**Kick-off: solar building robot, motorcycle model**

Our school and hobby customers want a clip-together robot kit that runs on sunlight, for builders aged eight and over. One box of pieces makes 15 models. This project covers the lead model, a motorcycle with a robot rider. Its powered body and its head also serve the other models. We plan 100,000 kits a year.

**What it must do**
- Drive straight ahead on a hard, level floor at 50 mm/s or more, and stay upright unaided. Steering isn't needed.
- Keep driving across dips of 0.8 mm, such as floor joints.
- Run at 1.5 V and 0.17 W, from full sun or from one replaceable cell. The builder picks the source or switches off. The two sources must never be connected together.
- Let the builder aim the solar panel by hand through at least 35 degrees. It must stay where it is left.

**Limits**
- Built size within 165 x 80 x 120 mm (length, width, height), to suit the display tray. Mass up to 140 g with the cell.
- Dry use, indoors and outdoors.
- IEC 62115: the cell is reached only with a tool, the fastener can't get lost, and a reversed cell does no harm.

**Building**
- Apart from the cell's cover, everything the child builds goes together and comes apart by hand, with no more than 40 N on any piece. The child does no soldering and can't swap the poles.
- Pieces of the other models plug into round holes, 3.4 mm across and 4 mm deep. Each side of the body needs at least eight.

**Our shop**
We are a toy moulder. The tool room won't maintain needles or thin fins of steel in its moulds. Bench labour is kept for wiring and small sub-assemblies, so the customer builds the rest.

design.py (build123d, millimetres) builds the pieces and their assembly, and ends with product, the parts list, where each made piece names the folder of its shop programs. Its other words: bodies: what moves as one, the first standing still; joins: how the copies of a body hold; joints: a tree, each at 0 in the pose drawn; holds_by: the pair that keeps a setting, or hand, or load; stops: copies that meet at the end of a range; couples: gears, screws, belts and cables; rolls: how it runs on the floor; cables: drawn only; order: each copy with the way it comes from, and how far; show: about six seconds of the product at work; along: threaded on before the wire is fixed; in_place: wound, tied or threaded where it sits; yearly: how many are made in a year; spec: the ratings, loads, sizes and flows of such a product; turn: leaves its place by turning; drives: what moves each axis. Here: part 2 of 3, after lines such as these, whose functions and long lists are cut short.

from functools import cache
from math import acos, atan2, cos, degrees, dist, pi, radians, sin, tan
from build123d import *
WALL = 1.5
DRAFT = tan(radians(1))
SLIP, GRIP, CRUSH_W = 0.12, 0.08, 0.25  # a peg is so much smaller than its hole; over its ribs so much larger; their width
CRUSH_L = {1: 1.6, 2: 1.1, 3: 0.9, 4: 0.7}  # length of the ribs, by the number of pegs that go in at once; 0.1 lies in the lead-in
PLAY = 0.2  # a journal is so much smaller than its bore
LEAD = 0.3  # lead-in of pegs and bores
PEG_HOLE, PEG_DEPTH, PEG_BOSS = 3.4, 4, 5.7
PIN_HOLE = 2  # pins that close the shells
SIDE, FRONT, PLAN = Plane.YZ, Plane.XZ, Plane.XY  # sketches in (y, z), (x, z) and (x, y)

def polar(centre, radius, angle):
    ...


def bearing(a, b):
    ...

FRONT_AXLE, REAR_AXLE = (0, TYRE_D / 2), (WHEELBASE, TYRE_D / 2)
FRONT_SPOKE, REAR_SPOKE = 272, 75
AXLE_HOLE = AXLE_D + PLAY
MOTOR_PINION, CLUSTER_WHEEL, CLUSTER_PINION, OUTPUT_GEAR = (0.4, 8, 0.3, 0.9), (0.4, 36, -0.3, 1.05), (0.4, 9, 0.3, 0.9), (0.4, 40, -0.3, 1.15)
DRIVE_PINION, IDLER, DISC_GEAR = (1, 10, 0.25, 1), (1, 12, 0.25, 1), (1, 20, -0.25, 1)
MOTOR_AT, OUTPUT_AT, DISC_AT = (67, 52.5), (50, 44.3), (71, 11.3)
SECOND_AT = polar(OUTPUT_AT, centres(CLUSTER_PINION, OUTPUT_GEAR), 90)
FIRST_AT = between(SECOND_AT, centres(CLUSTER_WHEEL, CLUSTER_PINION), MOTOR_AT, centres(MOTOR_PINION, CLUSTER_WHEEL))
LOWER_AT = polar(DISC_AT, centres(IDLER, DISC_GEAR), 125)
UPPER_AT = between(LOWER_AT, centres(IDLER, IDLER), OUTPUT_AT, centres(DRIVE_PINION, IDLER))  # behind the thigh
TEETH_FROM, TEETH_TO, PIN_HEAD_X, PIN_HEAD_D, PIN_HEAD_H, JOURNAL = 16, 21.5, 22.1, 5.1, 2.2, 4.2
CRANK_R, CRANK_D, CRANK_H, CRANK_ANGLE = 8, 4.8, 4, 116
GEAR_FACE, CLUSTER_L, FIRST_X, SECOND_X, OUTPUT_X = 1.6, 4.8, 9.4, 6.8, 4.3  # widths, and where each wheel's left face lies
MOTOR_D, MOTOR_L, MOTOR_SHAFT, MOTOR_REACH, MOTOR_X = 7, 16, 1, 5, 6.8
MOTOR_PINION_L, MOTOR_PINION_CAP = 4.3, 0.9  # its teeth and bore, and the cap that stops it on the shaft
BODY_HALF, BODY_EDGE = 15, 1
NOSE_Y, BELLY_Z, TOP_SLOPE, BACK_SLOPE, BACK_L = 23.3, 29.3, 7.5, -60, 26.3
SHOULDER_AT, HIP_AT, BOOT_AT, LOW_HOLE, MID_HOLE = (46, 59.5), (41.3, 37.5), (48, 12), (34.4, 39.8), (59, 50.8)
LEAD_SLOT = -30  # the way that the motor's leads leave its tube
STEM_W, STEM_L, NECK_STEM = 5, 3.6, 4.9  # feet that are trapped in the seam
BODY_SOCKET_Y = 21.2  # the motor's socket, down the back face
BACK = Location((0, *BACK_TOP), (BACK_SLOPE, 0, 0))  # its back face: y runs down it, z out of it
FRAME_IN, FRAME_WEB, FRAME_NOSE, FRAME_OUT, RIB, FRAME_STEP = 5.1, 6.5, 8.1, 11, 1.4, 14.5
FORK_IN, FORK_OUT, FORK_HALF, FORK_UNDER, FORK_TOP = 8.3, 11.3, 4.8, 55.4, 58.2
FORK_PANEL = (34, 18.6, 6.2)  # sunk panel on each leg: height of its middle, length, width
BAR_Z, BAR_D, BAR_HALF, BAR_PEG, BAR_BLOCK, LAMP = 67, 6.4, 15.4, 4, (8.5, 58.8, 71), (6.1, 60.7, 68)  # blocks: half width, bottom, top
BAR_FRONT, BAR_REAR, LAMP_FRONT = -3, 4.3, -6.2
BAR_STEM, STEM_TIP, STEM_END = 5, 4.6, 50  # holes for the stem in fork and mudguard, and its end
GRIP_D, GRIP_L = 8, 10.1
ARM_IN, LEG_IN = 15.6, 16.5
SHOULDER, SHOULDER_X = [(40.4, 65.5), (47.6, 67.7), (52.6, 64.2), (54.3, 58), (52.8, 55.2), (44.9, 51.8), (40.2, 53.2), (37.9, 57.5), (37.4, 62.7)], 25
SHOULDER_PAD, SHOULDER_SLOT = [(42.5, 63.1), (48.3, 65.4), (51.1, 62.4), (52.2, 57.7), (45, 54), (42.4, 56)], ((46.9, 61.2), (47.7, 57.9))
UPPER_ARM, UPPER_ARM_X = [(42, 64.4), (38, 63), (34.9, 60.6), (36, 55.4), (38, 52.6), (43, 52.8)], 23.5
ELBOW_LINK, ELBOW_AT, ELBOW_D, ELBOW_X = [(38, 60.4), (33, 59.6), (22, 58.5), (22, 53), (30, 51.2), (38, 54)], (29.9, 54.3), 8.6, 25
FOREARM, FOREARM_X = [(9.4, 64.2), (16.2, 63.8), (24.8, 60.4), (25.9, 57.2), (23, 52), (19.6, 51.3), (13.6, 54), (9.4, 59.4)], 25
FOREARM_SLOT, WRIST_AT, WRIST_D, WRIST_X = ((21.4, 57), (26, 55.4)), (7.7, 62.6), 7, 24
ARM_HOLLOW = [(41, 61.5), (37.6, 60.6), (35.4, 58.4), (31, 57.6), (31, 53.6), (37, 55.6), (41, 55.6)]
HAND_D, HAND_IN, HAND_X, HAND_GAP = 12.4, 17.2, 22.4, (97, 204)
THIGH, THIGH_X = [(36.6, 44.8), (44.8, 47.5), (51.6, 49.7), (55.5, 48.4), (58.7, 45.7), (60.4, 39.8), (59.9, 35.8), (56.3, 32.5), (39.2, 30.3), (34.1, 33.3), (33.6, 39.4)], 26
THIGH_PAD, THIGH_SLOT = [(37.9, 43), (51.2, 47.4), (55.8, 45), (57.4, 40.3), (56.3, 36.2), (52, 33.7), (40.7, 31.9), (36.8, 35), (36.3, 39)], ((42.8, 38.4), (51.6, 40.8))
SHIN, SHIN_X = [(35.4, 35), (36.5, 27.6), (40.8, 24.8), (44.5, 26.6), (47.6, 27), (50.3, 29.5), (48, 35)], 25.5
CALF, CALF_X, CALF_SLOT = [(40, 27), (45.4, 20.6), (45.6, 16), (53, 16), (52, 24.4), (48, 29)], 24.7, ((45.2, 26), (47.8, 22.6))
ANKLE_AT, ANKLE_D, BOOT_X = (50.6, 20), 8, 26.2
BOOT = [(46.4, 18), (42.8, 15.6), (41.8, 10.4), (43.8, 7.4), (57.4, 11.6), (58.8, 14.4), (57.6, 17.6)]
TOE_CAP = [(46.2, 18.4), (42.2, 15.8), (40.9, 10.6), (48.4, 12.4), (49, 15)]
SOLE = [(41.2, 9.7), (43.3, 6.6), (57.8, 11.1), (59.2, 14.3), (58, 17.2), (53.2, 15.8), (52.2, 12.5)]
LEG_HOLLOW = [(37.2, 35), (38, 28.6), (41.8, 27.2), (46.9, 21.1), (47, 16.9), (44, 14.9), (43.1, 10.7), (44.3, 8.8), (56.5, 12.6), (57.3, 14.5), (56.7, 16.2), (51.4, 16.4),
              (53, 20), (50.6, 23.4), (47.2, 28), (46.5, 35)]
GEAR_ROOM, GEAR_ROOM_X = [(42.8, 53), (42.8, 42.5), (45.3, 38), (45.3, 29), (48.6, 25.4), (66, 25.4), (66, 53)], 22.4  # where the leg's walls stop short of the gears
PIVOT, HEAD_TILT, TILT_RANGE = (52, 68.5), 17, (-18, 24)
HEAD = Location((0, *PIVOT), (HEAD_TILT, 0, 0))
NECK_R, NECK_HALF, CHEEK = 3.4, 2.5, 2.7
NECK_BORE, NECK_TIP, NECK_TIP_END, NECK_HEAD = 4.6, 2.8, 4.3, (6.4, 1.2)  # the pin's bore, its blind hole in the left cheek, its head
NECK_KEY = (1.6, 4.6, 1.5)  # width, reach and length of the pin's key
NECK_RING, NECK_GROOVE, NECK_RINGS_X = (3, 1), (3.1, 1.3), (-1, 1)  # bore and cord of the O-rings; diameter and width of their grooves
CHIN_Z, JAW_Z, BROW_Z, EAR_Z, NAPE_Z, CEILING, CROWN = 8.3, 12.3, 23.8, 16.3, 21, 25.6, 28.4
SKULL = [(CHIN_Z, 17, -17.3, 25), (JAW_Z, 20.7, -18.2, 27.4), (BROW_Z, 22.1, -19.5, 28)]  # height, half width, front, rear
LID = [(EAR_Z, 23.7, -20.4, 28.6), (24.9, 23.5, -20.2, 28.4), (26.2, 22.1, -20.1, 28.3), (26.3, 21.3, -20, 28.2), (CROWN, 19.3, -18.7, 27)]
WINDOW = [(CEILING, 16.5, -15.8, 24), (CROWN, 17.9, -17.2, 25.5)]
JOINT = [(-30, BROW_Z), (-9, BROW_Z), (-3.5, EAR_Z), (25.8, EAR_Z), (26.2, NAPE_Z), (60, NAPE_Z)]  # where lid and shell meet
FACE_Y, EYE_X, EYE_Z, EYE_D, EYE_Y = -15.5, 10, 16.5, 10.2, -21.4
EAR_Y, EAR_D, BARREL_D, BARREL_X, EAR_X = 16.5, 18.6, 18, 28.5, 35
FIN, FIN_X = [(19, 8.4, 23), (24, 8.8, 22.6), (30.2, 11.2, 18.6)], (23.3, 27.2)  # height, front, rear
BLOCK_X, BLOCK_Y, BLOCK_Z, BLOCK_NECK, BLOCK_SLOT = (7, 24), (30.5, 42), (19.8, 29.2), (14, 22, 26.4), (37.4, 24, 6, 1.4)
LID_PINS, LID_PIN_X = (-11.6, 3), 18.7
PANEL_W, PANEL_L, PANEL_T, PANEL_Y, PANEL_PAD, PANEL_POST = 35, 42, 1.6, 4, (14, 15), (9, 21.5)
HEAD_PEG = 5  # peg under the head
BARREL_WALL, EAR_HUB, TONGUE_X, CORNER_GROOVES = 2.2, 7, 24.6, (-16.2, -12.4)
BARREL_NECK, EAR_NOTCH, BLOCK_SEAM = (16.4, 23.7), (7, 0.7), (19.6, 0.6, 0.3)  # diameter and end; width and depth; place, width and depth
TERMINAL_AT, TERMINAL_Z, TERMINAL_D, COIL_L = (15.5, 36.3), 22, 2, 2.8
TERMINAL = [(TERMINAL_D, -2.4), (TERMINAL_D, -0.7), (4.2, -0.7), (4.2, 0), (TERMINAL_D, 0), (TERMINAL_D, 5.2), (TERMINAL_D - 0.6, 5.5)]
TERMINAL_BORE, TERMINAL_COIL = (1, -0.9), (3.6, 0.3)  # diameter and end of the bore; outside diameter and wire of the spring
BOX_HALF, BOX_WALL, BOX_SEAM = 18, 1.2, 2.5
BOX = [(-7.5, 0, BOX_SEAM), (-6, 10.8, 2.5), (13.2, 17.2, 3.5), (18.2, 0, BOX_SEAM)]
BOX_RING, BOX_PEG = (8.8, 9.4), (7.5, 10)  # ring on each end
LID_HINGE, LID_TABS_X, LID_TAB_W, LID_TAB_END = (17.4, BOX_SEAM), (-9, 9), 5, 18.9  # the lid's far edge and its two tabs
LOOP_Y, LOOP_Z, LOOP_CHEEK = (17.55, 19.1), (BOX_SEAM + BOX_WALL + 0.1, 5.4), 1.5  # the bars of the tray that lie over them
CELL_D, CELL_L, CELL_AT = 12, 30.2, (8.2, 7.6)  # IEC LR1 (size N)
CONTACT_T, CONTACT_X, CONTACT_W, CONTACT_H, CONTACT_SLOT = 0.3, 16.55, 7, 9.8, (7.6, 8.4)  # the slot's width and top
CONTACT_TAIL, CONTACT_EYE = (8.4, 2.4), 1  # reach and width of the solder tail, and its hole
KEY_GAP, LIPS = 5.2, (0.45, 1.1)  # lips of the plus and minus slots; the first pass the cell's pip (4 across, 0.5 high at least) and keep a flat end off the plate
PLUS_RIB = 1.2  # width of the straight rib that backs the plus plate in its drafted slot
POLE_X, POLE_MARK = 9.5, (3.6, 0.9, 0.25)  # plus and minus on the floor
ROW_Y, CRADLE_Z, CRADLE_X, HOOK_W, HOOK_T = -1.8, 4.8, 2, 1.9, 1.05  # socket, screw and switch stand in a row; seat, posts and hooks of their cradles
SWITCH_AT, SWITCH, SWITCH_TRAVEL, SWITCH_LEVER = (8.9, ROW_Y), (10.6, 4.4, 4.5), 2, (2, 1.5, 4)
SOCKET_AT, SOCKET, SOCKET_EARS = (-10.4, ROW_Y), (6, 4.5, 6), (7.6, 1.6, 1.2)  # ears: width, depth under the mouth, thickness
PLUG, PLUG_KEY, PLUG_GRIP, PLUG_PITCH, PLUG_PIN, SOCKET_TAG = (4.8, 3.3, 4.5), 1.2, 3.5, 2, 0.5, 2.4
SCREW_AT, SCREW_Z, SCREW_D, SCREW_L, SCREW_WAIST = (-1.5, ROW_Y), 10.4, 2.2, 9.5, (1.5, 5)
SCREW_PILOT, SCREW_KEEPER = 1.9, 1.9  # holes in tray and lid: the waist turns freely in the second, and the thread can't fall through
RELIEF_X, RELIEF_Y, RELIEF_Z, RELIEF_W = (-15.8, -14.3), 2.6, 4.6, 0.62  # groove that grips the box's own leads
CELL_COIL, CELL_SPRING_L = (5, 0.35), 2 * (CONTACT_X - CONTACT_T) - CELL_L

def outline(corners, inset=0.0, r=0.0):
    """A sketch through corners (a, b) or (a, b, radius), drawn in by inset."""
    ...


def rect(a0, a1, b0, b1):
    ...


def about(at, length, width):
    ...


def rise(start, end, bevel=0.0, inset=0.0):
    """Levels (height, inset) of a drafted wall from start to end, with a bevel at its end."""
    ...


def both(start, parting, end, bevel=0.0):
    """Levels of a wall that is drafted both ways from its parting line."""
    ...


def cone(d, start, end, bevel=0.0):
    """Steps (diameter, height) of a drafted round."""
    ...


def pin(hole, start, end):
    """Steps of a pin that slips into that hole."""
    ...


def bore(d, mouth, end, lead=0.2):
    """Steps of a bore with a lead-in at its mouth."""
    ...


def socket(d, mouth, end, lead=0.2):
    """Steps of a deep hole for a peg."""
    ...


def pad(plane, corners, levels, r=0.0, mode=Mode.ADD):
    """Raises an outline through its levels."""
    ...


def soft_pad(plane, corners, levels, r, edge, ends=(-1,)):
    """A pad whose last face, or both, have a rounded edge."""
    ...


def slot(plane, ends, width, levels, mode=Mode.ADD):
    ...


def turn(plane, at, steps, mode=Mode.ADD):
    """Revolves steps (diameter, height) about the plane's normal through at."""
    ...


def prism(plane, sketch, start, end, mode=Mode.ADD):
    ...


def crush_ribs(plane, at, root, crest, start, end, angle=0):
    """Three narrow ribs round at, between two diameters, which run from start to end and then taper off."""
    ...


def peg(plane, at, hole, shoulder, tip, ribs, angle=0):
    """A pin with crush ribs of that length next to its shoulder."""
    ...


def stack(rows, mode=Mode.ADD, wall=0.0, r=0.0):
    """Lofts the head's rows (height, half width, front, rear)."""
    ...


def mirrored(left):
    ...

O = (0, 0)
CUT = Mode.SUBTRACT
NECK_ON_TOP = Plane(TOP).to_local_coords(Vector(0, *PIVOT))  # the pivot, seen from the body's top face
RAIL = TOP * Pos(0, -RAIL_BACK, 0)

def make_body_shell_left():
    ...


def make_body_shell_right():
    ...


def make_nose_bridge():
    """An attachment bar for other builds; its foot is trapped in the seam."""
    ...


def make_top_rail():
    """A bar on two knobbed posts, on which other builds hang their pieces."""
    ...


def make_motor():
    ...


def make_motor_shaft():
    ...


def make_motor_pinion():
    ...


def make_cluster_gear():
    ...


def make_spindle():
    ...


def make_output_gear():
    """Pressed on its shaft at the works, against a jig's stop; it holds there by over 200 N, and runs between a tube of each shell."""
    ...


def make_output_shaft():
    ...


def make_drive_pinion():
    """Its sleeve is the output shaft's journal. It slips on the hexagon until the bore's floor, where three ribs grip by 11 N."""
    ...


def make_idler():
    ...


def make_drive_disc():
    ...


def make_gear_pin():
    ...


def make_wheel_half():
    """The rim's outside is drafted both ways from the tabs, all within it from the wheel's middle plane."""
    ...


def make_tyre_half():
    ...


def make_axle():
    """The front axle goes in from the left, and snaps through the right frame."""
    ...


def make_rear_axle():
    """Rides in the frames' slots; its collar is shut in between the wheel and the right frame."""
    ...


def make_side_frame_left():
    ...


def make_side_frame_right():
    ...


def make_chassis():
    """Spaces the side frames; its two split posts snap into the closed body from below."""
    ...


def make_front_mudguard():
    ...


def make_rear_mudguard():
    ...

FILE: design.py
def make_fork():
    z = FRONT_AXLE[1]
    half = [(FORK_IN, z - FORK_HALF - 1), (FORK_OUT, z - FORK_HALF - 1), (FORK_OUT, FORK_TOP, 6.6)]
    arch = half + [(-x, *rest) for x, *rest in half[::-1]] + [(-FORK_IN, FORK_UNDER, 4.4), (FORK_IN, FORK_UNDER, 4.4)]
    middle, length, width = FORK_PANEL
    with BuildPart() as fork:
        soft_pad(FRONT, arch, both(-FORK_HALF, 0, FORK_HALF), 0, 0.9, (0, -1))
        ends = [(-FORK_HALF - 0.1, z - FORK_HALF, FORK_HALF), (FORK_HALF + 0.1, z - FORK_HALF, FORK_HALF), (FORK_HALF + 0.1, 70), (-FORK_HALF - 0.1, 70)]
        prism(SIDE, outline(ends), -20, 20, Mode.INTERSECT)
        for hand in (-1, 1):
            slot(SIDE, ((0, middle - (length - width) / 2), (0, middle + (length - width) / 2)), width, rise(hand * (FORK_OUT + 0.1), hand * (FORK_OUT - 0.4)), CUT)
        turn(SIDE, FRONT_AXLE, [(AXLE_HOLE, -20), (AXLE_HOLE, 20)], CUT)
        turn(PLAN, O, [(BAR_STEM, FORK_TOP + 1), (BAR_STEM, FORK_UNDER - 1)], CUT)
    return fork.part


def make_handlebar():
    block, lamp = (rect(-half, half, low, high) for half, low, high in (BAR_BLOCK, LAMP))
    with BuildPart() as bar:
        soft_pad(FRONT, block, both(-BAR_REAR, 0, -BAR_FRONT), 2.2, 1.2, (0, -1))
        soft_pad(FRONT, lamp, rise(0, -LAMP_FRONT), 1.7, 1.1)
        for hand in (-1, 1):
            turn(SIDE, (0, BAR_Z), [(BAR_D, hand * 7), (BAR_D, hand * BAR_HALF)])
            peg(SIDE, (0, BAR_Z), BAR_PEG, hand * BAR_HALF, hand * (BAR_HALF + 6), CRUSH_L[1], 90)
            pad(FRONT, rect(hand * (BAR_BLOCK[0] + 0.6), hand * (BAR_HALF - 1.3), BAR_Z - 1.4, BAR_Z + 1.4), rise(-BAR_D / 2, 1.4), 0.6, CUT)  # cored from behind
        turn(PLAN, O, [(5.8, FORK_TOP), (5.8, BAR_BLOCK[1] + 1.4)])
        peg(PLAN, O, BAR_STEM, FORK_TOP, FORK_UNDER + 0.1, CRUSH_L[2])
        peg(PLAN, O, STEM_TIP, FORK_UNDER + 0.5, STEM_END, 0.5 + CRUSH_L[2])
        pad(FRONT, block, rise(-BAR_REAR, -BAR_FRONT - WALL, inset=2), 2.6, CUT)
        pad(FRONT, rect(1.5 - LAMP[0], LAMP[0] - 1.5, LAMP[1] + 1.5, LAMP[2] - 1.5), rise(0, -LAMP_FRONT - WALL), 0.6, CUT)
    return bar.part


def make_grip():
    with BuildPart() as grip:
        turn(SIDE, O, [(GRIP_D - 0.6, 0), (GRIP_D, 0.3)] + cone(GRIP_D, 0.3, GRIP_L, 0.6)[1:])
        turn(SIDE, O, socket(BAR_PEG, 0, GRIP_L - WALL, LEAD), CUT)
    return grip.part


# ================================================================ rider
def joint_cap(at, d, start, face, angle):
    """A mock pivot: a disc with a sunk middle and a bar across it."""
    turn(SIDE, at, cone(d, start, face, 0.4))
    turn(SIDE, at, cone(0.7 * d, face, face - 0.4, 0.3), CUT)
    slot(SIDE, (polar(at, -0.14 * d, angle), polar(at, 0.14 * d, angle)), 1.2, rise(face - 0.4, face - 0.1))


@cache
def make_arm_left():
    hand = (0, BAR_Z)
    with BuildPart() as arm:
        pad(SIDE, FOREARM, rise(ARM_IN, FOREARM_X, 1.2), 1.7)
        prism(PLAN, outline([(FOREARM_X + 0.3, 14.5), (FOREARM_X - 3.6, 9), (FOREARM_X + 1, 9)]), 45, 70, CUT)  # tapers to the wrist
        slot(SIDE, FOREARM_SLOT, 2, rise(FOREARM_X, FOREARM_X - 0.5), CUT)
        pad(SIDE, SHOULDER, rise(ARM_IN, SHOULDER_X, 1.4), 2)
        soft_pad(SIDE, SHOULDER_PAD, rise(SHOULDER_X - 1.2, SHOULDER_X + 1.5), 1.4, 0.6)
        slot(SIDE, SHOULDER_SLOT, 1.3, rise(SHOULDER_X + 1.5, SHOULDER_X + 0.9), CUT)
        soft_pad(SIDE, UPPER_ARM, rise(ARM_IN, UPPER_ARM_X), 1.2, 0.7)
        soft_pad(SIDE, ELBOW_LINK, rise(ARM_IN, UPPER_ARM_X - 1), 1.2, 0.6)
        joint_cap(ELBOW_AT, ELBOW_D, ARM_IN, ELBOW_X, 25)
        joint_cap(WRIST_AT, WRIST_D, ARM_IN, WRIST_X, 40)
        turn(SIDE, hand, cone(HAND_D, HAND_IN, HAND_X, 0.4))
        turn(SIDE, hand, cone(GRIP_D + 0.25, HAND_X, HAND_IN), CUT)
        pad(SIDE, [hand, *(polar(hand, HAND_D, angle) for angle in HAND_GAP)], rise(HAND_X, HAND_IN), mode=CUT)
        for angle in HAND_GAP:  # round finger tips
            turn(SIDE, polar(hand, (HAND_D + GRIP_D + 0.2) / 4, angle), cone(2, HAND_IN, HAND_X - 0.1, 0.3))
        # hollow from behind
        pad(SIDE, SHOULDER, rise(ARM_IN, SHOULDER_X - WALL, 0.6, WALL), mode=CUT)
        pad(SIDE, ARM_HOLLOW, rise(ARM_IN, UPPER_ARM_X - 2.4), mode=CUT)
        pad(SIDE, [(13, 63.9), *FOREARM[1:7], (12, 56.2)], rise(ARM_IN, FOREARM_X - 2, inset=WALL), mode=CUT)
        pad(SIDE, [(10.9, 62.6), (15.6, 62.2), (15.6, 55.8), (13.6, 56.4), (10.9, 60)], rise(ARM_IN, FOREARM_X - 4.2), mode=CUT)
        turn(SIDE, ELBOW_AT, cone(ELBOW_D - 2 * WALL, ARM_IN, ELBOW_X - 2), CUT)
        turn(SIDE, WRIST_AT, cone(WRIST_D - 2 * WALL, ARM_IN, WRIST_X - 2), CUT)
        turn(SIDE, SHOULDER_AT, cone(4.4, SHOULDER_X - WALL, BODY_HALF))
        peg(SIDE, SHOULDER_AT, PEG_HOLE, BODY_HALF, BODY_HALF - PEG_DEPTH + 0.3, CRUSH_L[1])
    return arm.part


def make_arm_right():
    return mirrored(make_arm_left())


def gear_room(mode):
    """The room that the gears and the upper idler's pin take out of a leg."""
    pad(SIDE, GEAR_ROOM, rise(LEG_IN - 1, GEAR_ROOM_X), mode=mode)
    turn(SIDE, UPPER_AT, cone(PIN_HEAD_D + 1, GEAR_ROOM_X, THIGH_X - WALL), mode)


@cache
def make_leg_left():
    """A hollow shell that covers the pinion and the upper idler."""
    ceiling = THIGH_X - WALL
    with BuildPart() as leg:
        pad(SIDE, THIGH, rise(LEG_IN, THIGH_X, 0.9), 2.2)
        pad(SIDE, THIGH_PAD, rise(THIGH_X - 1, THIGH_X + 2, 0.7), 1.6)
        slot(SIDE, THIGH_SLOT, 4, rise(THIGH_X + 2, THIGH_X + 0.9, 0.4), CUT)
        soft_pad(SIDE, CALF, rise(LEG_IN, CALF_X), 1, 0.6)
        slot(SIDE, CALF_SLOT, 1.5, rise(CALF_X, CALF_X - 0.4), CUT)
        pad(SIDE, SHIN, rise(LEG_IN, SHIN_X, 0.7), 1.2)
        pad(SIDE, BOOT, rise(LEG_IN, BOOT_X - 0.9, 0.3), 1)
        soft_pad(SIDE, TOE_CAP, rise(LEG_IN, BOOT_X), 1.1, 0.7)
        soft_pad(SIDE, SOLE, rise(LEG_IN, BOOT_X), 1.1, 0.7)
        joint_cap(ANKLE_AT, ANKLE_D, LEG_IN, BOOT_X + 0.2, 40)
        # hollow from behind
        pad(SIDE, THIGH, rise(LEG_IN, ceiling, inset=WALL), 2.2, CUT)
        pad(SIDE, THIGH_PAD, rise(ceiling, ceiling + 1, inset=WALL), 2, CUT)
        pad(SIDE, LEG_HOLLOW, rise(LEG_IN, CALF_X - WALL), mode=CUT)
        gear_room(CUT)
        turn(SIDE, HIP_AT, cone(4.4, ceiling + 1, BODY_HALF))
        peg(SIDE, HIP_AT, PEG_HOLE, BODY_HALF, BODY_HALF - PEG_DEPTH + 0.3, CRUSH_L[2])
        turn(SIDE, BOOT_AT, cone(6.4, CALF_X - WALL, FRAME_OUT))
        turn(SIDE, BOOT_AT, socket(PEG_HOLE, FRAME_OUT, CALF_X - WALL), CUT)
    return leg.part


def make_leg_right():
    return mirrored(make_leg_left())


# ================================================================ neck and head
def make_neck_post():
    """Drawn on the pivot, square to the body's top; its foot is trapped in the seam."""
    top, r = -NECK_ON_TOP.Z, NECK_R + 0.2
    inside, stem = top - WALL - 0.1, NECK_STEM / 2 - 0.05
    half = [(r, r, r - 0.1), (r, top), (stem, top), (stem, inside), (r, inside), (r, inside - 1.3)]
    with BuildPart() as post:
        prism(SIDE, outline(half + [(-y, *rest) for y, *rest in half[::-1]]), -NECK_HALF, NECK_HALF)
        turn(SIDE, O, bore(NECK_BORE, -NECK_HALF, 0, LEAD) + bore(NECK_BORE, NECK_HALF, 0, LEAD)[-2::-1], CUT)
    return post.part

def make_neck_ring():
    """Sits in a groove of the pin, and is squeezed by a quarter in the post's bore.

    Each of the two presses on the pin with 11 N; at a friction of 0.7 they hold 24 mN m, against the head's 2.
    """
    bore_d, cord = NECK_RING
    with BuildPart() as ring:
        Torus((bore_d + cord) / 2, cord / 2)
    return ring.part


def neck_hole(end, mode):
    """Blind in the left cheek; a keyway in the right one keeps the pin from turning."""
    face, (width, reach, length) = -NECK_HALF - 0.1 - CHEEK, NECK_KEY
    turn(SIDE, O, [(NECK_BORE + 0.4, -end)] + bore(NECK_BORE, face, 0) + [(NECK_TIP + 0.4, 0)] + bore(NECK_TIP, NECK_HALF + 0.1, NECK_TIP_END), mode)
    prism(SIDE, outline(rect(-width / 2 - 0.02, width / 2 + 0.02, 0, reach + 0.1)), -end, face + length + 0.1, mode)


def make_neck_clevis():
    inner = NECK_HALF + 0.1
    outer, bridge = inner + CHEEK, CHIN_Z - 2.6
    half = [(inner, bridge), (inner, 0.8 - NECK_R), (inner + 0.9, -NECK_R - 1), (outer, -NECK_R - 1), (outer, CHIN_Z)]
    with BuildPart() as clevis:
        pad(FRONT, half + [(-x, z) for x, z in half[::-1]], both(-NECK_R, 0, NECK_R, 0.3))
        prism(SIDE, outline([(-NECK_R - 0.1, -NECK_R, NECK_R), (NECK_R + 0.1, -NECK_R, NECK_R), (NECK_R + 0.1, 12), (-NECK_R - 0.1, 12)]), -9, 9, Mode.INTERSECT)
        peg(PLAN, O, HEAD_PEG, CHIN_Z - 0.1, CHIN_Z + PEG_DEPTH, 0.1 + CRUSH_L[1])
        neck_hole(9, CUT)
    return clevis.part


def make_neck_pin():
    """Goes in with its rings on; its head stays outside the right cheek, where nails can draw it."""
    face, (width, reach, length) = -NECK_HALF - 0.1 - CHEEK, NECK_KEY
    (head_d, head_l), (groove_d, groove_w), d = NECK_HEAD, NECK_GROOVE, NECK_BORE - SLIP
    grooves = [step for x in NECK_RINGS_X for step in ((d, x - groove_w / 2 - 0.03), (groove_d, x - groove_w / 2), (groove_d, x + groove_w / 2), (d, x + groove_w / 2 + 0.03))]
    head = [(head_d - 0.6, face - head_l), (head_d, face - head_l + 0.3), (head_d, face - 0.4), (head_d - 0.8, face)]
    with BuildPart() as stud:
        turn(SIDE, O, head + [(d, face), *grooves, (d, NECK_HALF - LEAD), (d - 2 * LEAD, NECK_HALF)] + pin(NECK_TIP, NECK_HALF, NECK_TIP_END - 0.1))
        crush_ribs(SIDE, O, NECK_BORE - 2 * SLIP, NECK_BORE + GRIP, face, face + CRUSH_L[2], -90)
        prism(SIDE, outline(rect(-width / 2, width / 2, 0, reach), r=0.3), face - 0.6, face + length)
    return stud.part


def past_joint(z, mode):
    """All that lies between the joint of lid and shell and the height z."""
    prism(SIDE, outline(JOINT + [(JOINT[-1][0], z), (JOINT[0][0], z)]), -50, 50, mode)


def skull_room(wall):
    """The half width of the head's inside at its floor, jaw and brow."""
    return [(CHIN_Z + wall, SKULL[0][1] - 0.4 * wall), (JAW_Z + 0.4 * wall, SKULL[1][1] - wall), (BROW_Z, SKULL[2][1] - wall)]


def face_outline(wall, top):
    half = [(x, z) for z, x in skull_room(wall)[:2]] + [(skull_room(wall)[2][1], top)]
    return half + [(-x, z) for x, z in half[::-1]]


def face_opening(mode):
    prism(FRONT, outline(face_outline(2.1, BROW_Z)), -FACE_Y - 1, 30, mode)


def barrel_room(wall):
    """The room in both ear barrels, drafted both ways from their joint."""
    end, lean = BARREL_X - BARREL_WALL, 10 * DRAFT
    half = [(end - lean, EAR_Z - 10), (end, EAR_Z), (end - lean, EAR_Z + 10)]
    with BuildPart(mode=Mode.PRIVATE) as room:
        turn(SIDE, (EAR_Y, EAR_Z), [(BARREL_D - 2 * wall, -BARREL_X), (BARREL_D - 2 * wall, BARREL_X)])
        prism(FRONT, outline(half + [(-x, z) for x, z in half[::-1]]), -40, 0, Mode.INTERSECT)
    return room.part


def make_head_shell():
    wall, ear = 1.3, (EAR_Y, EAR_Z)
    sockets = [(hand * LID_PIN_X, y) for hand in (-1, 1) for y in LID_PINS]
    with BuildPart() as shell:
        stack(SKULL)
        for hand in (-1, 1):
            neck = [(BARREL_D - 2.4, hand * 17.5), (BARREL_NECK[0], hand * 19), (BARREL_NECK[0], hand * BARREL_NECK[1])]
            turn(SIDE, ear, neck + [(BARREL_D, hand * (BARREL_NECK[1] + 0.3)), (BARREL_D, hand * (BARREL_X - 0.4)), (BARREL_D - 0.8, hand * BARREL_X)])
        past_joint(40, CUT)
        stack([(z, half, FACE_Y - (z - CHIN_Z) * DRAFT, row[3] - wall) for (z, half), row in zip(skull_room(wall), SKULL)], CUT)
        face_opening(CUT)
        add(barrel_room(2.3), mode=CUT)
        # sockets for the lid's pins, posts under the panel, rib behind the face, neck boss
        with BuildPart():
            for at in sockets:
                turn(PLAN, at, cone(4.8, CHIN_Z + wall / 2, BROW_Z))
            stack(SKULL, Mode.INTERSECT, wall / 2)
        for at in sockets:
            turn(PLAN, at, socket(PIN_HOLE, BROW_Z, JAW_Z + 1.5), CUT)
        for hand in (-1, 1):
            turn(PLAN, (hand * PANEL_POST[0], PANEL_POST[1]), cone(2.8, CHIN_Z + wall, BROW_Z))
        pad(PLAN, rect(-12, 12, FACE_Y + WALL + 0.1, FACE_Y + WALL + 1.3), rise(CHIN_Z + wall, CHIN_Z + 4))
        turn(PLAN, O, cone(HEAD_PEG + 3.4, CHIN_Z + wall, CHIN_Z + PEG_DEPTH + 1.4))
        turn(PLAN, O, socket(HEAD_PEG, CHIN_Z, CHIN_Z + PEG_DEPTH + 0.2), CUT)
        hub = [(EAR_Y - EAR_HUB / 2, EAR_Z), (EAR_Y + EAR_HUB / 2, EAR_Z), (EAR_Y + EAR_HUB / 2 - 0.1, EAR_Z + EAR_HUB / 2, 3.3), (EAR_Y - EAR_HUB / 2 + 0.1, EAR_Z + EAR_HUB / 2, 3.3)]
        for hand in (-1, 1):
            prism(SIDE, outline(hub), hand * (BARREL_X - BARREL_WALL), hand * BARREL_X)
            turn(SIDE, ear, bore(PEG_HOLE, hand * BARREL_X, hand * (BARREL_X - BARREL_WALL - 0.2)), CUT)
    return shell.part


def make_face():
    top, front = BROW_Z - 0.05, -FACE_Y - 0.05
    with BuildPart() as face:
        prism(FRONT, outline(face_outline(1.4, top)), front - WALL + 0.05, front)
        brow = [(19.7, top), (19.7, top - 1.2), (19.3, top - 4.2), (18.2, top - 4), (18.2, top - 2.6), (16.8, top - 1.2)]  # with a gusset in each corner
        pad(FRONT, brow + [(-x, z) for x, z in brow[::-1]], rise(front, -SKULL[2][2] - 0.1))
        for x in (-EYE_X, EYE_X):
            turn(FRONT, (x, EYE_Z), cone(EYE_D, front, -EYE_Y - 2.2) + cone(EYE_D - 0.4, -EYE_Y - 2.2, -EYE_Y, 0.3))
            turn(FRONT, (x, EYE_Z), [(7.8, -EYE_Y), (7.5, -EYE_Y - 1), (3.4, -EYE_Y - 1), (2.8, -EYE_Y - 0.7)], CUT)
            turn(FRONT, (x, EYE_Z), cone(EYE_D - 2.8, front - WALL, -EYE_Y - 2.3), CUT)
    return face.part


def fin(hand):
    """The lug on top of an ear barrel."""
    with BuildPart(mode=Mode.PRIVATE) as lug:
        loft([PLAN.offset(z) * outline(rect(hand * FIN_X[0], hand * FIN_X[1], front, rear), (z - FIN[0][0]) * DRAFT, 1.3) for z, front, rear in FIN], ruled=True)
        fillet(lug.faces().sort_by(Axis.Z)[-1].edges(), 0.8)
        x, z = FIN_X[1], FIN[-1][0] + 0.1
        prism(FRONT, outline([(hand * x, z - 1.9), (hand * x, z), (hand * (x - 1.7), z)]), -30, 0, CUT)  # bevel toward the ear
    return lug.part


def terminal_block(hand):
    """The block behind the head, with the seam of a mock end cap."""
    (x, width, depth), (z0, z1) = BLOCK_SEAM, BLOCK_Z
    corners = rect(hand * BLOCK_X[0], hand * BLOCK_X[1], *BLOCK_Y)
    with BuildPart(mode=Mode.PRIVATE) as block:
        soft_pad(PLAN, corners, [(z0, 0.8)] + rise(NAPE_Z, z1), 2, 1.6)
        with BuildPart(mode=CUT):
            prism(PLAN, outline(about((hand * x, sum(BLOCK_Y) / 2), width, 14)), z0, z1)
            inner = [(BLOCK_Y[0] + depth, z0), (BLOCK_Y[1] - depth, z0), (BLOCK_Y[1] - depth - 0.15, z1 - depth, 1.3), (BLOCK_Y[0] + depth + 0.15, z1 - depth, 1.3)]
            prism(SIDE, outline(inner), -30, 30, CUT)
    return block.part


def make_head_lid():
    ear, inner = (EAR_Y, EAR_Z), 21.05
    (x0, x1), (y0, y1), (z0, z1), (n0, n1, neck_top) = BLOCK_X, BLOCK_Y, BLOCK_Z, BLOCK_NECK
    slot_y, slot_z, slot_l, slot_w = BLOCK_SLOT
    with BuildPart() as lid:
        stack(LID, r=0.8)
        fillet(lid.faces().sort_by(Axis.Z)[-1].edges(), 0.7)
        for hand in (-1, 1):
            turn(SIDE, ear, [(BARREL_D, hand * 20), (BARREL_D, hand * (BARREL_X - 0.4)), (BARREL_D - 0.8, hand * BARREL_X)])
            add(fin(hand))
            for y in CORNER_GROOVES:
                prism(SIDE, outline([(y - 0.4, BROW_Z - 1), (y + 0.4, BROW_Z - 1), (y + 0.5, CROWN), (y - 0.5, CROWN)]), hand * 22.5, hand * 25, CUT)
        past_joint(0, CUT)
        for hand in (-1, 1):
            block = rect(hand * x0, hand * x1, y0, y1)
            add(terminal_block(hand))
            soft_pad(PLAN, rect(hand * n0, hand * n1, y0 - 5, y0 + 3), rise(NAPE_Z, neck_top), 2.4, 2.2)
            pad(PLAN, block, rise(z0, z1 - WALL, 0.8, 1.8), 2.8, CUT)
            pad(PLAN, rect(hand * (n0 + 2), hand * (n1 - 2), y0 - 6, y0 + 3), rise(z0 - 1, neck_top - 2), mode=CUT)  # way for the panel's lead
            turn(PLAN, (hand * TERMINAL_AT[0], TERMINAL_AT[1]), cone(4.3, z1 - WALL, TERMINAL_Z + COIL_L))
            turn(PLAN, (hand * TERMINAL_AT[0], TERMINAL_AT[1]), bore(TERMINAL_D - 0.02, TERMINAL_Z + COIL_L, z1 - WALL), CUT)
            slot(SIDE, ((slot_y - slot_l / 2 + 0.7, slot_z), (slot_y + slot_l / 2 - 0.7, slot_z)), slot_w, rise(hand * x1, hand * (x1 - 0.6)), CUT)
        add(barrel_room(1.6), mode=CUT)
        for hand in (-1, 1):  # tongues through which the ears' pegs lock the lid
            tongue = [(EAR_Y - 3.1, EAR_Z - 3.1, 3), (EAR_Y + 3.1, EAR_Z - 3.1, 3), (EAR_Y + 3.3, EAR_Z + 7.6), (EAR_Y - 3.3, EAR_Z + 7.6)]
            with BuildPart():
                prism(SIDE, outline(tongue), hand * TONGUE_X, hand * (BARREL_X - 1))
                prism(FRONT, outline([(hand * (TONGUE_X + 0.2), EAR_Z - 4), (hand * EAR_X, EAR_Z - 4), (hand * EAR_X, EAR_Z + 8), (hand * TONGUE_X, EAR_Z + 8)]), -40, 0, Mode.INTERSECT)
            turn(SIDE, ear, [(PEG_HOLE + PLAY, hand * TONGUE_X), (PEG_HOLE + PLAY, hand * (BARREL_X - BARREL_WALL - 0.1)),
                             (EAR_HUB + 0.3, hand * (BARREL_X - BARREL_WALL - 0.1)), (EAR_HUB + 0.3, hand * EAR_X)], CUT)
        stack([(EAR_Z - 1, inner + 0.2, PANEL_Y - PANEL_L / 2 - 0.35, 26.4), (CEILING, inner, PANEL_Y - PANEL_L / 2 - 0.15, 26.2)], CUT)
        stack(WINDOW, CUT, r=0.6)
        for hand in (-1, 1):
            for y in LID_PINS:
                turn(PLAN, (hand * LID_PIN_X, y), cone(PIN_HOLE + 0.25, CEILING, BROW_Z + 0.1))
                peg(PLAN, (hand * LID_PIN_X, y), PIN_HOLE, BROW_Z + 0.1, BROW_Z - 4, 0.1 + CRUSH_L[4])
    return lid.part


def make_ear():
    face, step = EAR_X - BARREL_X, 2
    with BuildPart() as ear:
        turn(SIDE, O, [(EAR_D - 1.2, 0), (EAR_D - 0.4, 0.4), (EAR_D - 0.3, step)] + cone(EAR_D, step, face))
        fillet(ear.faces().sort_by(Axis.X)[-1].edges(), 0.8)
        turn(SIDE, O, cone(14.6, face, face - 0.7, 0.5), CUT)
        turn(SIDE, O, cone(12.4, face - 0.7, face - 0.3))
        turn(SIDE, O, cone(EAR_D - 3.2, 0, face - 2), CUT)
        pad(SIDE, about((0, EAR_D / 2), EAR_NOTCH[0], 6), rise(0, EAR_NOTCH[1]), mode=CUT)
        turn(SIDE, O, cone(4.3, face - 2, 0))
        peg(SIDE, O, PEG_HOLE, 0, TONGUE_X - BARREL_X - LEAD, CRUSH_L[1])
    return ear.part


def make_solar_panel():
    with BuildPart() as panel:
        prism(PLAN, outline(rect(-PANEL_W / 2, PANEL_W / 2, -PANEL_L / 2, PANEL_L / 2), r=0.8), 0, PANEL_T)
        with Locations((0, 0, PANEL_T)), GridLocations(PANEL_W / 3, 0, 2, 1):
            Box(0.4, PANEL_L - 3, 0.1, mode=CUT)  # gaps between its three cells
        with Locations((0, 0, PANEL_T)):
            Box(PANEL_W - 3, 0.3, 0.1, mode=CUT)  # line of the bus bar
        for hand in (-1, 1):  # solder pads
            turn(PLAN, (hand * PANEL_PAD[0], PANEL_PAD[1] - PANEL_Y), [(3, 0), (2.4, -0.5)])
    return panel.part


def make_terminal():
    """Anchors a lead in the lid for good: soldered on it first, then pressed in by its knurl. Its flange presses the spring onto the panel's bared wire."""
    with BuildPart() as terminal:
        turn(PLAN, O, TERMINAL)
        turn(PLAN, O, [(TERMINAL_BORE[0], TERMINAL[0][1]), TERMINAL_BORE], CUT)
    return terminal.part


def coil(outer, wire, length):
    with BuildPart() as spring:
        Cylinder(outer / 2, length, align=(Align.CENTER, Align.CENTER, Align.MIN))
        Cylinder(outer / 2 - wire, 2 * length, mode=CUT)
    return spring.part


def make_terminal_spring():
    return coil(*TERMINAL_COIL, COIL_L)


# ================================================================ battery box
def box_gap(half):
    """The drafted gap between the tray's ends."""
    return [(-half, BOX_SEAM), (half, BOX_SEAM), (half + 0.2, 18), (-half - 0.2, 18)]


HOOKS = [(at[0] + hand * (length / 2 + 0.05), hand, CRADLE_Z + height + 0.05)  # x of its face, the way that it gives, height of its catch
         for at, length, height in ((SWITCH_AT, SWITCH[0], SWITCH[2]), (SOCKET_AT, SOCKET_EARS[0], SOCKET[2] - SOCKET_EARS[1])) for hand in (-1, 1)]


def under_catches(mode):
    """The windows under the hooks' barbs and the loops' bars."""
    for x, hand, catch in HOOKS:
        window = [(x + hand * 0.12, -1), (x, catch), (x - hand * 1.05, catch), (x - hand * 1.15, -1)]
        prism(FRONT, outline(window), -ROW_Y - HOOK_W / 2 - 0.1, -ROW_Y + HOOK_W / 2 + 0.1, mode)
    for x in LID_TABS_X:
        pad(PLAN, rect(x - LID_TAB_W / 2 - 0.2, x + LID_TAB_W / 2 + 0.2, LOOP_Y[0], LOOP_Y[1] + 1), [(-1, -0.08), (LOOP_Z[0], 0)], mode=mode)


def make_battery_tray():
    inner, (cell_y, _) = BOX_HALF - BOX_WALL - 0.2, CELL_AT
    boss = SCREW_Z - SCREW_WAIST[1]
    with BuildPart() as tray:
        prism(SIDE, outline(BOX), -BOX_HALF, BOX_HALF)
        fillet([edge for face in tray.faces().filter_by(Axis.X) for edge in face.edges()], 0.9)
        prism(FRONT, outline(box_gap(inner)), -20, 10, CUT)
        for x in LID_TABS_X:  # loops for the lid's tabs
            half = LID_TAB_W / 2 + 0.2 + LOOP_CHEEK
            pad(PLAN, rect(x - half, x + half, LOOP_Y[0] - 3.5, LOOP_Y[1]), rise(BOX_SEAM, 0))
            pad(PLAN, rect(x - half, x + half, *LOOP_Y), rise(BOX_SEAM, LOOP_Z[1]))
        prism(SIDE, outline(BOX, BOX_WALL), -inner, inner, CUT)
        for hand in (-1, 1):  # ribs that cradle the cell
            pad(PLAN, rect(hand * 3.4, hand * 4.6, cell_y - 4, cell_y + 5.4), rise(BOX_WALL, 3.4))
        turn(SIDE, CELL_AT, [(CELL_D + 0.04, -6), (CELL_D + 0.04, 6)], CUT)
        for hand in (-1, 1):
            turn(SIDE, BOX_RING, cone(6.6, hand * BOX_HALF, hand * (BOX_HALF + 0.4), 0.3))
            turn(SIDE, BOX_RING, cone(3.8, hand * (BOX_HALF + 0.4), hand * BOX_HALF), CUT)
            peg(PLAN, (hand * BOX_PEG[0], BOX_PEG[1]), PEG_HOLE, 0, -2.6, CRUSH_L[2] - 0.1)
        # a slot for each contact, whose lips keep a reversed cell off the plus plate; marks for the poles
        (slot_w, slot_top), (mark_l, mark_w, mark_h), face = CONTACT_SLOT, POLE_MARK, CONTACT_X - CONTACT_T
        for hand, lip in zip((1, -1), LIPS):
            pad(PLAN, rect(hand * (face - lip), hand * (inner + 0.5), cell_y - slot_w / 2 - 1.3, cell_y + slot_w / 2 + 1.3), [(BOX_WALL, 0), (slot_top, 0.07)])
            pocket = [(face - 0.02, BOX_WALL), (CONTACT_X, BOX_WALL), (CONTACT_X + 0.07, slot_top), (face - 0.02, slot_top)]
            prism(FRONT, outline([(hand * x, z) for x, z in pocket]), -cell_y - slot_w / 2, -cell_y + slot_w / 2, CUT)
            pad(PLAN, about((hand * (face - 0.8), cell_y), 2, KEY_GAP), rise(slot_top, BOX_WALL), mode=CUT)
            pad(PLAN, about((hand * POLE_X, cell_y), mark_w, mark_l), rise(BOX_WALL, BOX_WALL + mark_h))
        pad(PLAN, about((POLE_X, cell_y), mark_l, mark_w), rise(BOX_WALL, BOX_WALL + mark_h))
        prism(PLAN, outline(rect(CONTACT_X, inner + 0.5, cell_y - PLUS_RIB / 2, cell_y + PLUS_RIB / 2)), BOX_WALL, slot_top)
        # switch and socket each sit on four posts, under two snap hooks that strain by 1 %
        for (x, y), (_, width, _) in ((SWITCH_AT, SWITCH), (SOCKET_AT, SOCKET)):
            for post in (x - CRADLE_X, x + CRADLE_X):
                for hand in (-1, 1):
                    pad(PLAN, rect(post - 0.7, post + 0.7, y + hand * 1.2, y + hand * 3.55), rise(BOX_WALL, CRADLE_Z + 1.5))
            prism(PLAN, outline(about((x, y), 6, width + 0.1)), CRADLE_Z, CRADLE_Z + 1.5, CUT)
        for x, hand, catch in HOOKS:
            hook = [(-0.45, catch), (-0.45, catch + 0.2), (0.3, catch + 1), (HOOK_T, catch + 1), (HOOK_T + 0.3, BOX_WALL), (0, BOX_WALL), (0, catch)]
            with BuildPart():
                prism(FRONT, outline([(x + hand * out, z) for out, z in hook]), -5, 5)
                pad(PLAN, about((x, ROW_Y), 6, HOOK_W), rise(BOX_WALL, catch + 1), mode=Mode.INTERSECT)
        under_catches(CUT)
        pad(PLAN, rect(-inner - 0.5, RELIEF_X[1], RELIEF_Y - 1.5, RELIEF_Y + 1.5), rise(BOX_WALL, RELIEF_Z))
        prism(PLAN, outline(rect(RELIEF_X[0], RELIEF_X[1] + 1, RELIEF_Y - RELIEF_W / 2, RELIEF_Y + RELIEF_W / 2)), RELIEF_Z - 2.6, RELIEF_Z, CUT)
        turn(PLAN, SCREW_AT, cone(4.8, BOX_WALL, boss))
        turn(PLAN, SCREW_AT, bore(SCREW_PILOT, boss, 0), CUT)
    return tray.part


def make_battery_lid():
    """Hooked under the tray's loops beside the cell, swung down, and screwed in the middle of its other side."""
    half, seat, boss = BOX_HALF - BOX_WALL - 0.3, SCREW_Z - BOX_WALL, SCREW_Z - SCREW_WAIST[1]
    with BuildPart() as lid:
        prism(SIDE, outline(BOX), -half, half)
        prism(SIDE, outline(BOX, BOX_WALL), -half, half, CUT)
        prism(PLAN, outline(rect(-20, 20, -20, 20)), -1, BOX_SEAM, CUT)
        turn(PLAN, SCREW_AT, cone(7.1, 13.5, seat) + cone(4.9, seat, boss))
        prism(SIDE, outline(BOX), -half, half, Mode.INTERSECT)
        for x in LID_TABS_X:
            pad(PLAN, rect(x - LID_TAB_W / 2, x + LID_TAB_W / 2, LID_HINGE[0] - 1, LID_TAB_END), rise(BOX_SEAM, BOX_SEAM + BOX_WALL, 0.2))
        # the undone screw draws its thread back into the tube under its seat
        turn(PLAN, SCREW_AT, cone(4.8, 14, SCREW_Z) + [(SCREW_KEEPER, SCREW_Z), (SCREW_KEEPER, seat)] + cone(SCREW_D + 0.5, boss, seat)[::-1], CUT)
        # windows for lever and socket, with room for the swing, and a notch for the box's leads
        pad(PLAN, about((SWITCH_AT[0], ROW_Y - 0.6), SWITCH_LEVER[0] + 2 * SWITCH_TRAVEL + 1, SWITCH_LEVER[1] + 2.2), rise(15, seat), 0.6, CUT)
        pad(PLAN, about((SOCKET_AT[0], ROW_Y - 0.1), SOCKET[0] + 0.6, SOCKET[1] + 1), rise(15, seat), 0.4, CUT)
        pad(PLAN, rect(-half - 1, RELIEF_X[1] + 0.1, RELIEF_Y - 0.8, RELIEF_Y + 0.8), rise(15, seat), 0.4, CUT)
    return lid.part


def contact_outline():
    """A plate with a barb on each edge, and a solder tail that reaches over the slot toward the switch."""
    half, barb, (reach, width) = CONTACT_W / 2, (CONTACT_SLOT[0] + GRIP) / 2, CONTACT_TAIL
    edge = [(half, 0, 0.8), (half, 2.4), (barb, 4), (barb, 5), (half, 5.4)]
    tail = [(half, CONTACT_H, 0.8), (-reach, CONTACT_H, 1), (-reach, CONTACT_H - width, 1), (-half, CONTACT_H - width)]
    return [(x, y, *(r or [0.2])) for x, y, *r in edge + tail + [(-x, *rest) for x, *rest in edge[::-1]]]


CONTACT_EYE_AT = (CONTACT_TAIL[1] / 2 - CONTACT_TAIL[0], CONTACT_H - CONTACT_TAIL[1] / 2)


def make_cell_contact():
    with BuildPart() as contact:
        prism(PLAN, outline(contact_outline()), 0, CONTACT_T)
        turn(PLAN, CONTACT_EYE_AT, [(CONTACT_EYE, 0), (CONTACT_EYE, CONTACT_T)], CUT)
    return contact.part


def make_cell_spring():
    return coil(*CELL_COIL, CELL_SPRING_L)


def make_cell():
    with BuildPart() as cell:  # IEC LR1
        turn(SIDE, O, [(CELL_D - 1, 0), (CELL_D, 0.5), (CELL_D, CELL_L - 1.6), (CELL_D - 1, CELL_L - 1.1), (4, CELL_L - 1.1), (3.6, CELL_L)])
    return cell.part


def make_switch_body():
    length, width, height = SWITCH
    with BuildPart() as body:
        prism(PLAN, outline(rect(-length / 2, length / 2, -width / 2, width / 2)), 0, height)
        with Locations((0, 0, height)):
            Box(SWITCH_LEVER[0] + 2 * SWITCH_TRAVEL + 0.2, SWITCH_LEVER[1] + 0.2, 2, mode=CUT)
        with Locations((0, 0, -1.2)), GridLocations(SWITCH_TRAVEL, 0, 4, 1):  # panel, common, off, cell
            Box(0.6, 0.4, 4)
    return body.part


def make_switch_lever():
    """Drawn in the middle: off."""
    length, width, height = SWITCH_LEVER
    with BuildPart() as lever:
        with Locations((0, 0, SWITCH[2] - 0.95)):
            Box(length, width, height + 0.95, align=(Align.CENTER, Align.CENTER, Align.MIN))
    return lever.part


def make_socket():
    """Two square pins in a keyed shroud, with ears to hold it by and tags behind; the origin is in its mouth."""
    (length, width, height), (ears, under, thick), (nose_l, nose_w, nose_h) = SOCKET, SOCKET_EARS, PLUG
    with BuildPart() as shroud:
        prism(PLAN, outline(about(O, length, width), r=0.2), -height, 0)
        prism(PLAN, outline(about(O, ears, width), r=0.2), -under - thick, -under)
        pad(PLAN, about(O, nose_l, nose_w), [(0, -0.25), (-0.3, -0.02), (-nose_h, -0.02)], mode=CUT)
        prism(PLAN, outline(about((0, width / 2), PLUG_KEY + 0.1, 2)), -under, 0, CUT)
        for x in (-PLUG_PITCH / 2, PLUG_PITCH / 2):
            pad(PLAN, about((x, 0), PLUG_PIN, PLUG_PIN), [(-height - SOCKET_TAG, 0), (-1.3, 0), (-1, PLUG_PIN / 4)])
    return shroud.part


def make_plug():
    """Two crimped spring contacts in a keyed housing, which grip the socket's pins by about 8 N."""
    (length, width, _), (nose_l, nose_w, nose_h) = SOCKET, PLUG
    with BuildPart() as plug:
        pad(PLAN, about(O, nose_l, nose_w), [(-nose_h, LEAD), (LEAD - nose_h, 0), (0, 0)])
        prism(PLAN, outline(rect(-PLUG_KEY / 2, PLUG_KEY / 2, 0, width / 2)), 0.1 - SOCKET_EARS[1], 0)
        pad(PLAN, about(O, length, width), [(0, 0.3), (PLUG_GRIP - 1.2, 0.3), (PLUG_GRIP - 0.9, 0), (PLUG_GRIP, 0)], 0.6)
        for x in (-PLUG_PITCH / 2, PLUG_PITCH / 2):
            prism(PLAN, outline(about((x, 0), PLUG_PIN - 0.04, 2 * PLUG_PIN)), -nose_h, -0.5, CUT)  # the gap between a contact's two leaves
            turn(PLAN, (x, 0), [(1, PLUG_GRIP), (1, PLUG_GRIP - 0.5)], CUT)
    return plug.part


def make_lid_screw():
    """A captive screw: its thread is driven right through the lid once, at the works."""
    waist_d, waist_l = SCREW_WAIST
    with BuildPart() as screw:
        turn(PLAN, O, [(waist_d, -SCREW_L), (SCREW_D, 0.7 - SCREW_L), (SCREW_D, -waist_l), (waist_d, -waist_l), (waist_d, 0), (4.2, 0), (4.2, 1), (2.8, 1.8)])
        with Locations((0, 0, 1.8)):
            Box(2, 0.5, 1.6, mode=CUT)
            Box(0.5, 2, 1.6, mode=CUT)
    return screw.part


# ================================================================ assembly
def meshing(angle, a_at, a, b_at, b):
    """How gear b is turned when it meshes with gear a, which is turned by angle."""
    way = bearing(a_at, b_at)
    return way + 180 + 180 / b[1] - (angle - way) * a[1] / b[1]


LOWER_TURN = meshing(CRANK_ANGLE, DISC_AT, DISC_GEAR, LOWER_AT, IDLER)
UPPER_TURN = meshing(LOWER_TURN, LOWER_AT, IDLER, UPPER_AT, IDLER)
OUTPUT_TURN = meshing(UPPER_TURN, UPPER_AT, IDLER, OUTPUT_AT, DRIVE_PINION)
SECOND_TURN = meshing(OUTPUT_TURN, OUTPUT_AT, OUTPUT_GEAR, SECOND_AT, CLUSTER_PINION)
FIRST_TURN = meshing(SECOND_TURN, SECOND_AT, CLUSTER_WHEEL, FIRST_AT, CLUSTER_PINION)
MOTOR_TURN = meshing(FIRST_TURN, FIRST_AT, CLUSTER_WHEEL, MOTOR_AT, MOTOR_PINION)


def on_axis(at, angle=0, x=0, hand=1):
    """A place on a cross axis; hand -1 turns the piece over for the right side."""
    return Location((x, *at), (angle, 0, 0)) * Rot(0, 90 - 90 * hand, 0)


HANDS = (1, -1)  # left, right
BOX_PORT, BODY_PORT = BACK * Pos(*SOCKET_AT, CRADLE_Z + SOCKET[2]), BACK * Pos(0, BODY_SOCKET_Y, 0)  # the mouths of the two sockets
AXLES = ((FRONT_AXLE, FRONT_SPOKE), (REAR_AXLE, REAR_SPOKE))

if __name__ == "__main__":
    wheel_half, tyre_half, grip, ear, neck_ring = make_wheel_half(), make_tyre_half(), make_grip(), make_ear(), make_neck_ring()
    cluster, spindle, pinion, idler, disc, gear_pin = make_cluster_gear(), make_spindle(), make_drive_pinion(), make_idler(), make_drive_disc(), make_gear_pin()
    terminal, terminal_spring, contact, shroud, plug = make_terminal(), make_terminal_spring(), make_cell_contact(), make_socket(), make_plug()
    assembly = Compound(children=[
        Pos() * make_body_shell_left(),  # Body shell left-1
        Pos() * make_body_shell_right(),  # Body shell right-1
        Pos() * make_nose_bridge(),  # Nose bridge-1
        RAIL * make_top_rail(),  # Top rail-1
        on_axis(MOTOR_AT, 0, MOTOR_X) * make_motor(),  # Motor-1
        on_axis(MOTOR_AT, 0, MOTOR_X) * make_motor_shaft(),  # Motor shaft-1

        on_axis(MOTOR_AT, MOTOR_TURN, MOTOR_X + MOTOR_REACH - MOTOR_PINION_L) * make_motor_pinion(),  # Motor pinion-1
        on_axis(FIRST_AT, FIRST_TURN, FIRST_X) * cluster,  # Cluster gear-1
        on_axis(SECOND_AT, SECOND_TURN, SECOND_X) * cluster,  # Cluster gear-2
        *[on_axis(at) * spindle for at in (FIRST_AT, SECOND_AT)],  # Spindle
        on_axis(OUTPUT_AT, OUTPUT_TURN, OUTPUT_X) * make_output_gear(),  # Output gear-1
        on_axis(OUTPUT_AT, OUTPUT_TURN) * make_output_shaft(),  # Output shaft-1
        *[on_axis(OUTPUT_AT, OUTPUT_TURN, hand=hand) * pinion for hand in HANDS],  # Drive pinion
        *[on_axis(at, angle, hand=hand) * idler for hand in HANDS for at, angle in ((UPPER_AT, UPPER_TURN), (LOWER_AT, LOWER_TURN))],  # Idler
        *[on_axis(DISC_AT, CRANK_ANGLE, hand=hand) * disc for hand in HANDS],  # Drive disc
        *[on_axis(at, hand=hand) * gear_pin for hand in HANDS for at in (UPPER_AT, LOWER_AT, DISC_AT)],  # Gear pin
        Pos() * make_chassis(),  # Chassis-1
        Pos() * make_side_frame_left(),  # Side frame left-1
        Pos() * make_side_frame_right(),  # Side frame right-1
        Pos() * make_front_mudguard(),  # Front mudguard-1
        Pos() * make_rear_mudguard(),  # Rear mudguard-1
        Pos() * make_fork(),  # Fork-1
        Pos() * make_handlebar(),  # Handlebar-1
        *[on_axis((0, BAR_Z), 0, hand * BAR_HALF, hand) * grip for hand in HANDS],  # Grip
        *[on_axis(at, angle, hand=hand) * wheel_half for at, angle in AXLES for hand in HANDS],  # Wheel half
        *[on_axis(at, angle, hand=hand) * tyre_half for at, angle in AXLES for hand in HANDS],  # Tyre half
        on_axis(FRONT_AXLE) * make_axle(),  # Axle-1
        on_axis(REAR_AXLE) * make_rear_axle(),  # Rear axle-1
        Pos() * make_arm_left(),  # Arm left-1
        Pos() * make_arm_right(),  # Arm right-1
        Pos() * make_leg_left(),  # Leg left-1
        Pos() * make_leg_right(),  # Leg right-1
        on_axis(PIVOT, TOP_SLOPE) * make_neck_post(),  # Neck post-1
        *[Location((x, *PIVOT), (0, 90, 0)) * neck_ring for x in NECK_RINGS_X],  # Neck ring
        HEAD * make_neck_clevis(),  # Neck clevis-1
        HEAD * make_neck_pin(),  # Neck pin-1
        HEAD * make_head_shell(),  # Head shell-1
        HEAD * make_face(),  # Face-1
        HEAD * make_head_lid(),  # Head lid-1
        HEAD * Pos(0, PANEL_Y, BROW_Z) * make_solar_panel(),  # Solar panel-1
        *[HEAD * on_axis((EAR_Y, EAR_Z), 90 - 90 * hand, hand * BARREL_X, hand) * ear for hand in HANDS],  # Ear
        *[HEAD * Pos(hand * TERMINAL_AT[0], TERMINAL_AT[1], TERMINAL_Z) * terminal for hand in HANDS],  # Terminal
        *[HEAD * Pos(hand * TERMINAL_AT[0], TERMINAL_AT[1], TERMINAL_Z) * terminal_spring for hand in HANDS],  # Terminal spring
        BACK * make_battery_tray(),  # Battery tray-1
        BACK * make_battery_lid(),  # Battery lid-1
        *[BACK * Pos(x, CELL_AT[0], BOX_WALL) * SIDE.location * contact for x in (CONTACT_X - CONTACT_T, -CONTACT_X)],  # Cell contact
        BACK * Location((CONTACT_T - CONTACT_X, *CELL_AT), (0, 90, 0)) * make_cell_spring(),  # Cell spring-1
        BACK * Pos(CONTACT_X - CONTACT_T - CELL_L, *CELL_AT) * make_cell(),  # Cell-1
        BACK * Pos(*SWITCH_AT, CRADLE_Z) * make_switch_body(),  # Switch-1
        BACK * Pos(*SWITCH_AT, CRADLE_Z) * make_switch_lever(),  # Switch lever-1
        BACK * Pos(*SCREW_AT, SCREW_Z) * make_lid_screw(),  # Lid screw-1
        *[port * shroud for port in (BOX_PORT, BODY_PORT)],  # Socket
        *[port * plug for port in (BOX_PORT, BODY_PORT)],  # Plug
    ])

# ================================================================ product
GREY, BLACK, BLUE, ORANGE = "#a9a9ab plastic", "#38393b plastic", "#3fa9f0 plastic", "#ff7410 plastic"
MADE = [
    ("ABS", GREY, ["Body shell left", "Body shell right", "Nose bridge", "Side frame left", "Side frame right", "Rear mudguard", "Fork", "Handlebar",
                   "Arm left", "Arm right", "Leg left", "Leg right", "Neck post", "Head lid", "Ear"]),
    ("ABS", BLACK, ["Top rail", "Chassis", "Front mudguard", "Grip", "Tyre half", "Neck clevis", "Neck pin", "Head shell", "Face"]),
    ("ABS", BLUE, ["Gear pin"]),
    ("acetal (POM)", BLUE, ["Drive pinion", "Idler", "Drive disc"]),
    ("acetal (POM)", "white plastic", ["Cluster gear", "Output gear"]),
    ("PC", ORANGE, ["Wheel half", "Axle", "Rear axle", "Battery tray", "Battery lid"]),  # the orange is translucent
    ("stainless steel 304", "steel", ["Spindle", "Output shaft"]),
    ("stainless steel 304", "nickel", ["Terminal spring", "Cell spring"]),
    ("brass C260", "nickel", ["Terminal", "Cell contact"]),
]
MOTOR_NAME = "coreless solar motor 7 x 16, shaft 1 with fitted acetal pinion (8 teeth, module 0.4, shift 0.3), 1.5 V, 9000 rpm, 0.27 A at stall"
SWITCH_NAME = "slide switch SP3T, 3 positions, 10.6 x 4.4, 2 mm travel, lever 4, 0.3 A"


def point(at, x=0):
    return [x, round(at[0], 4), round(at[1], 4)]


def spot(place, *p):
    """A point given in the head's or the battery box's own lines."""
    return [round(v, 3) for v in (place * Pos(*p)).position]


def way(place, *v):
    return [round(c, 4) for c in ((place * Pos(*v)).position - place.position).normalized()]


def lead(colour, *stations):
    """A 30 AWG lead through stations (body, place, point, direction)."""
    return {"d": 0.7, "finish": f"{colour} plastic", "through": [[body, spot(place, *p), way(place, *v)] for body, place, p, v in stations]}


def put(copies, side, travel):
    return {"put": copies.split(", "), "from": list(side), "travel": travel}


def ratio(follower, driver):
    return -driver[1] / follower[1]


LEFT, RIGHT, UP, DOWN = (1, 0, 0), (-1, 0, 0), (0, 0, 1), (0, 0, -1)
HEAD_UP, HEAD_DOWN, BOX_OUT = way(HEAD, *UP), way(HEAD, *DOWN), way(BACK, *UP)
MOTOR_END = Location((MOTOR_X - MOTOR_L, *MOTOR_AT), (LEAD_SLOT, 0, 0))  # y runs out through the slot
PLUS, MINUS, TAG = -PLUG_PITCH / 2, PLUG_PITCH / 2, SOCKET[2] + SOCKET_TAG  # the poles of a socket, and the depth of its tags' ends
PANEL_PIN, COMMON_PIN, _, CELL_PIN = (SWITCH_AT[0] + SWITCH_TRAVEL * (k - 1.5) for k in range(4))
EYE = (CONTACT_X - CONTACT_T, CELL_AT[0] + CONTACT_EYE_AT[0], BOX_WALL + CONTACT_EYE_AT[1])  # of the plus contact
AXES = {"output": OUTPUT_AT, "second gear": SECOND_AT, "first gear": FIRST_AT, "motor": MOTOR_AT, "front wheel": FRONT_AXLE,
        **{f"{side} {name}": at for side in ("left", "right") for name, at in (("upper idler", UPPER_AT), ("lower idler", LOWER_AT), ("disc", DISC_AT))}}
SIDES = (("left", 1, LEFT), ("right", 2, RIGHT))

product = {
    "name": "Solar robot kit, motorcycle with rider",
    "yearly": 100000,
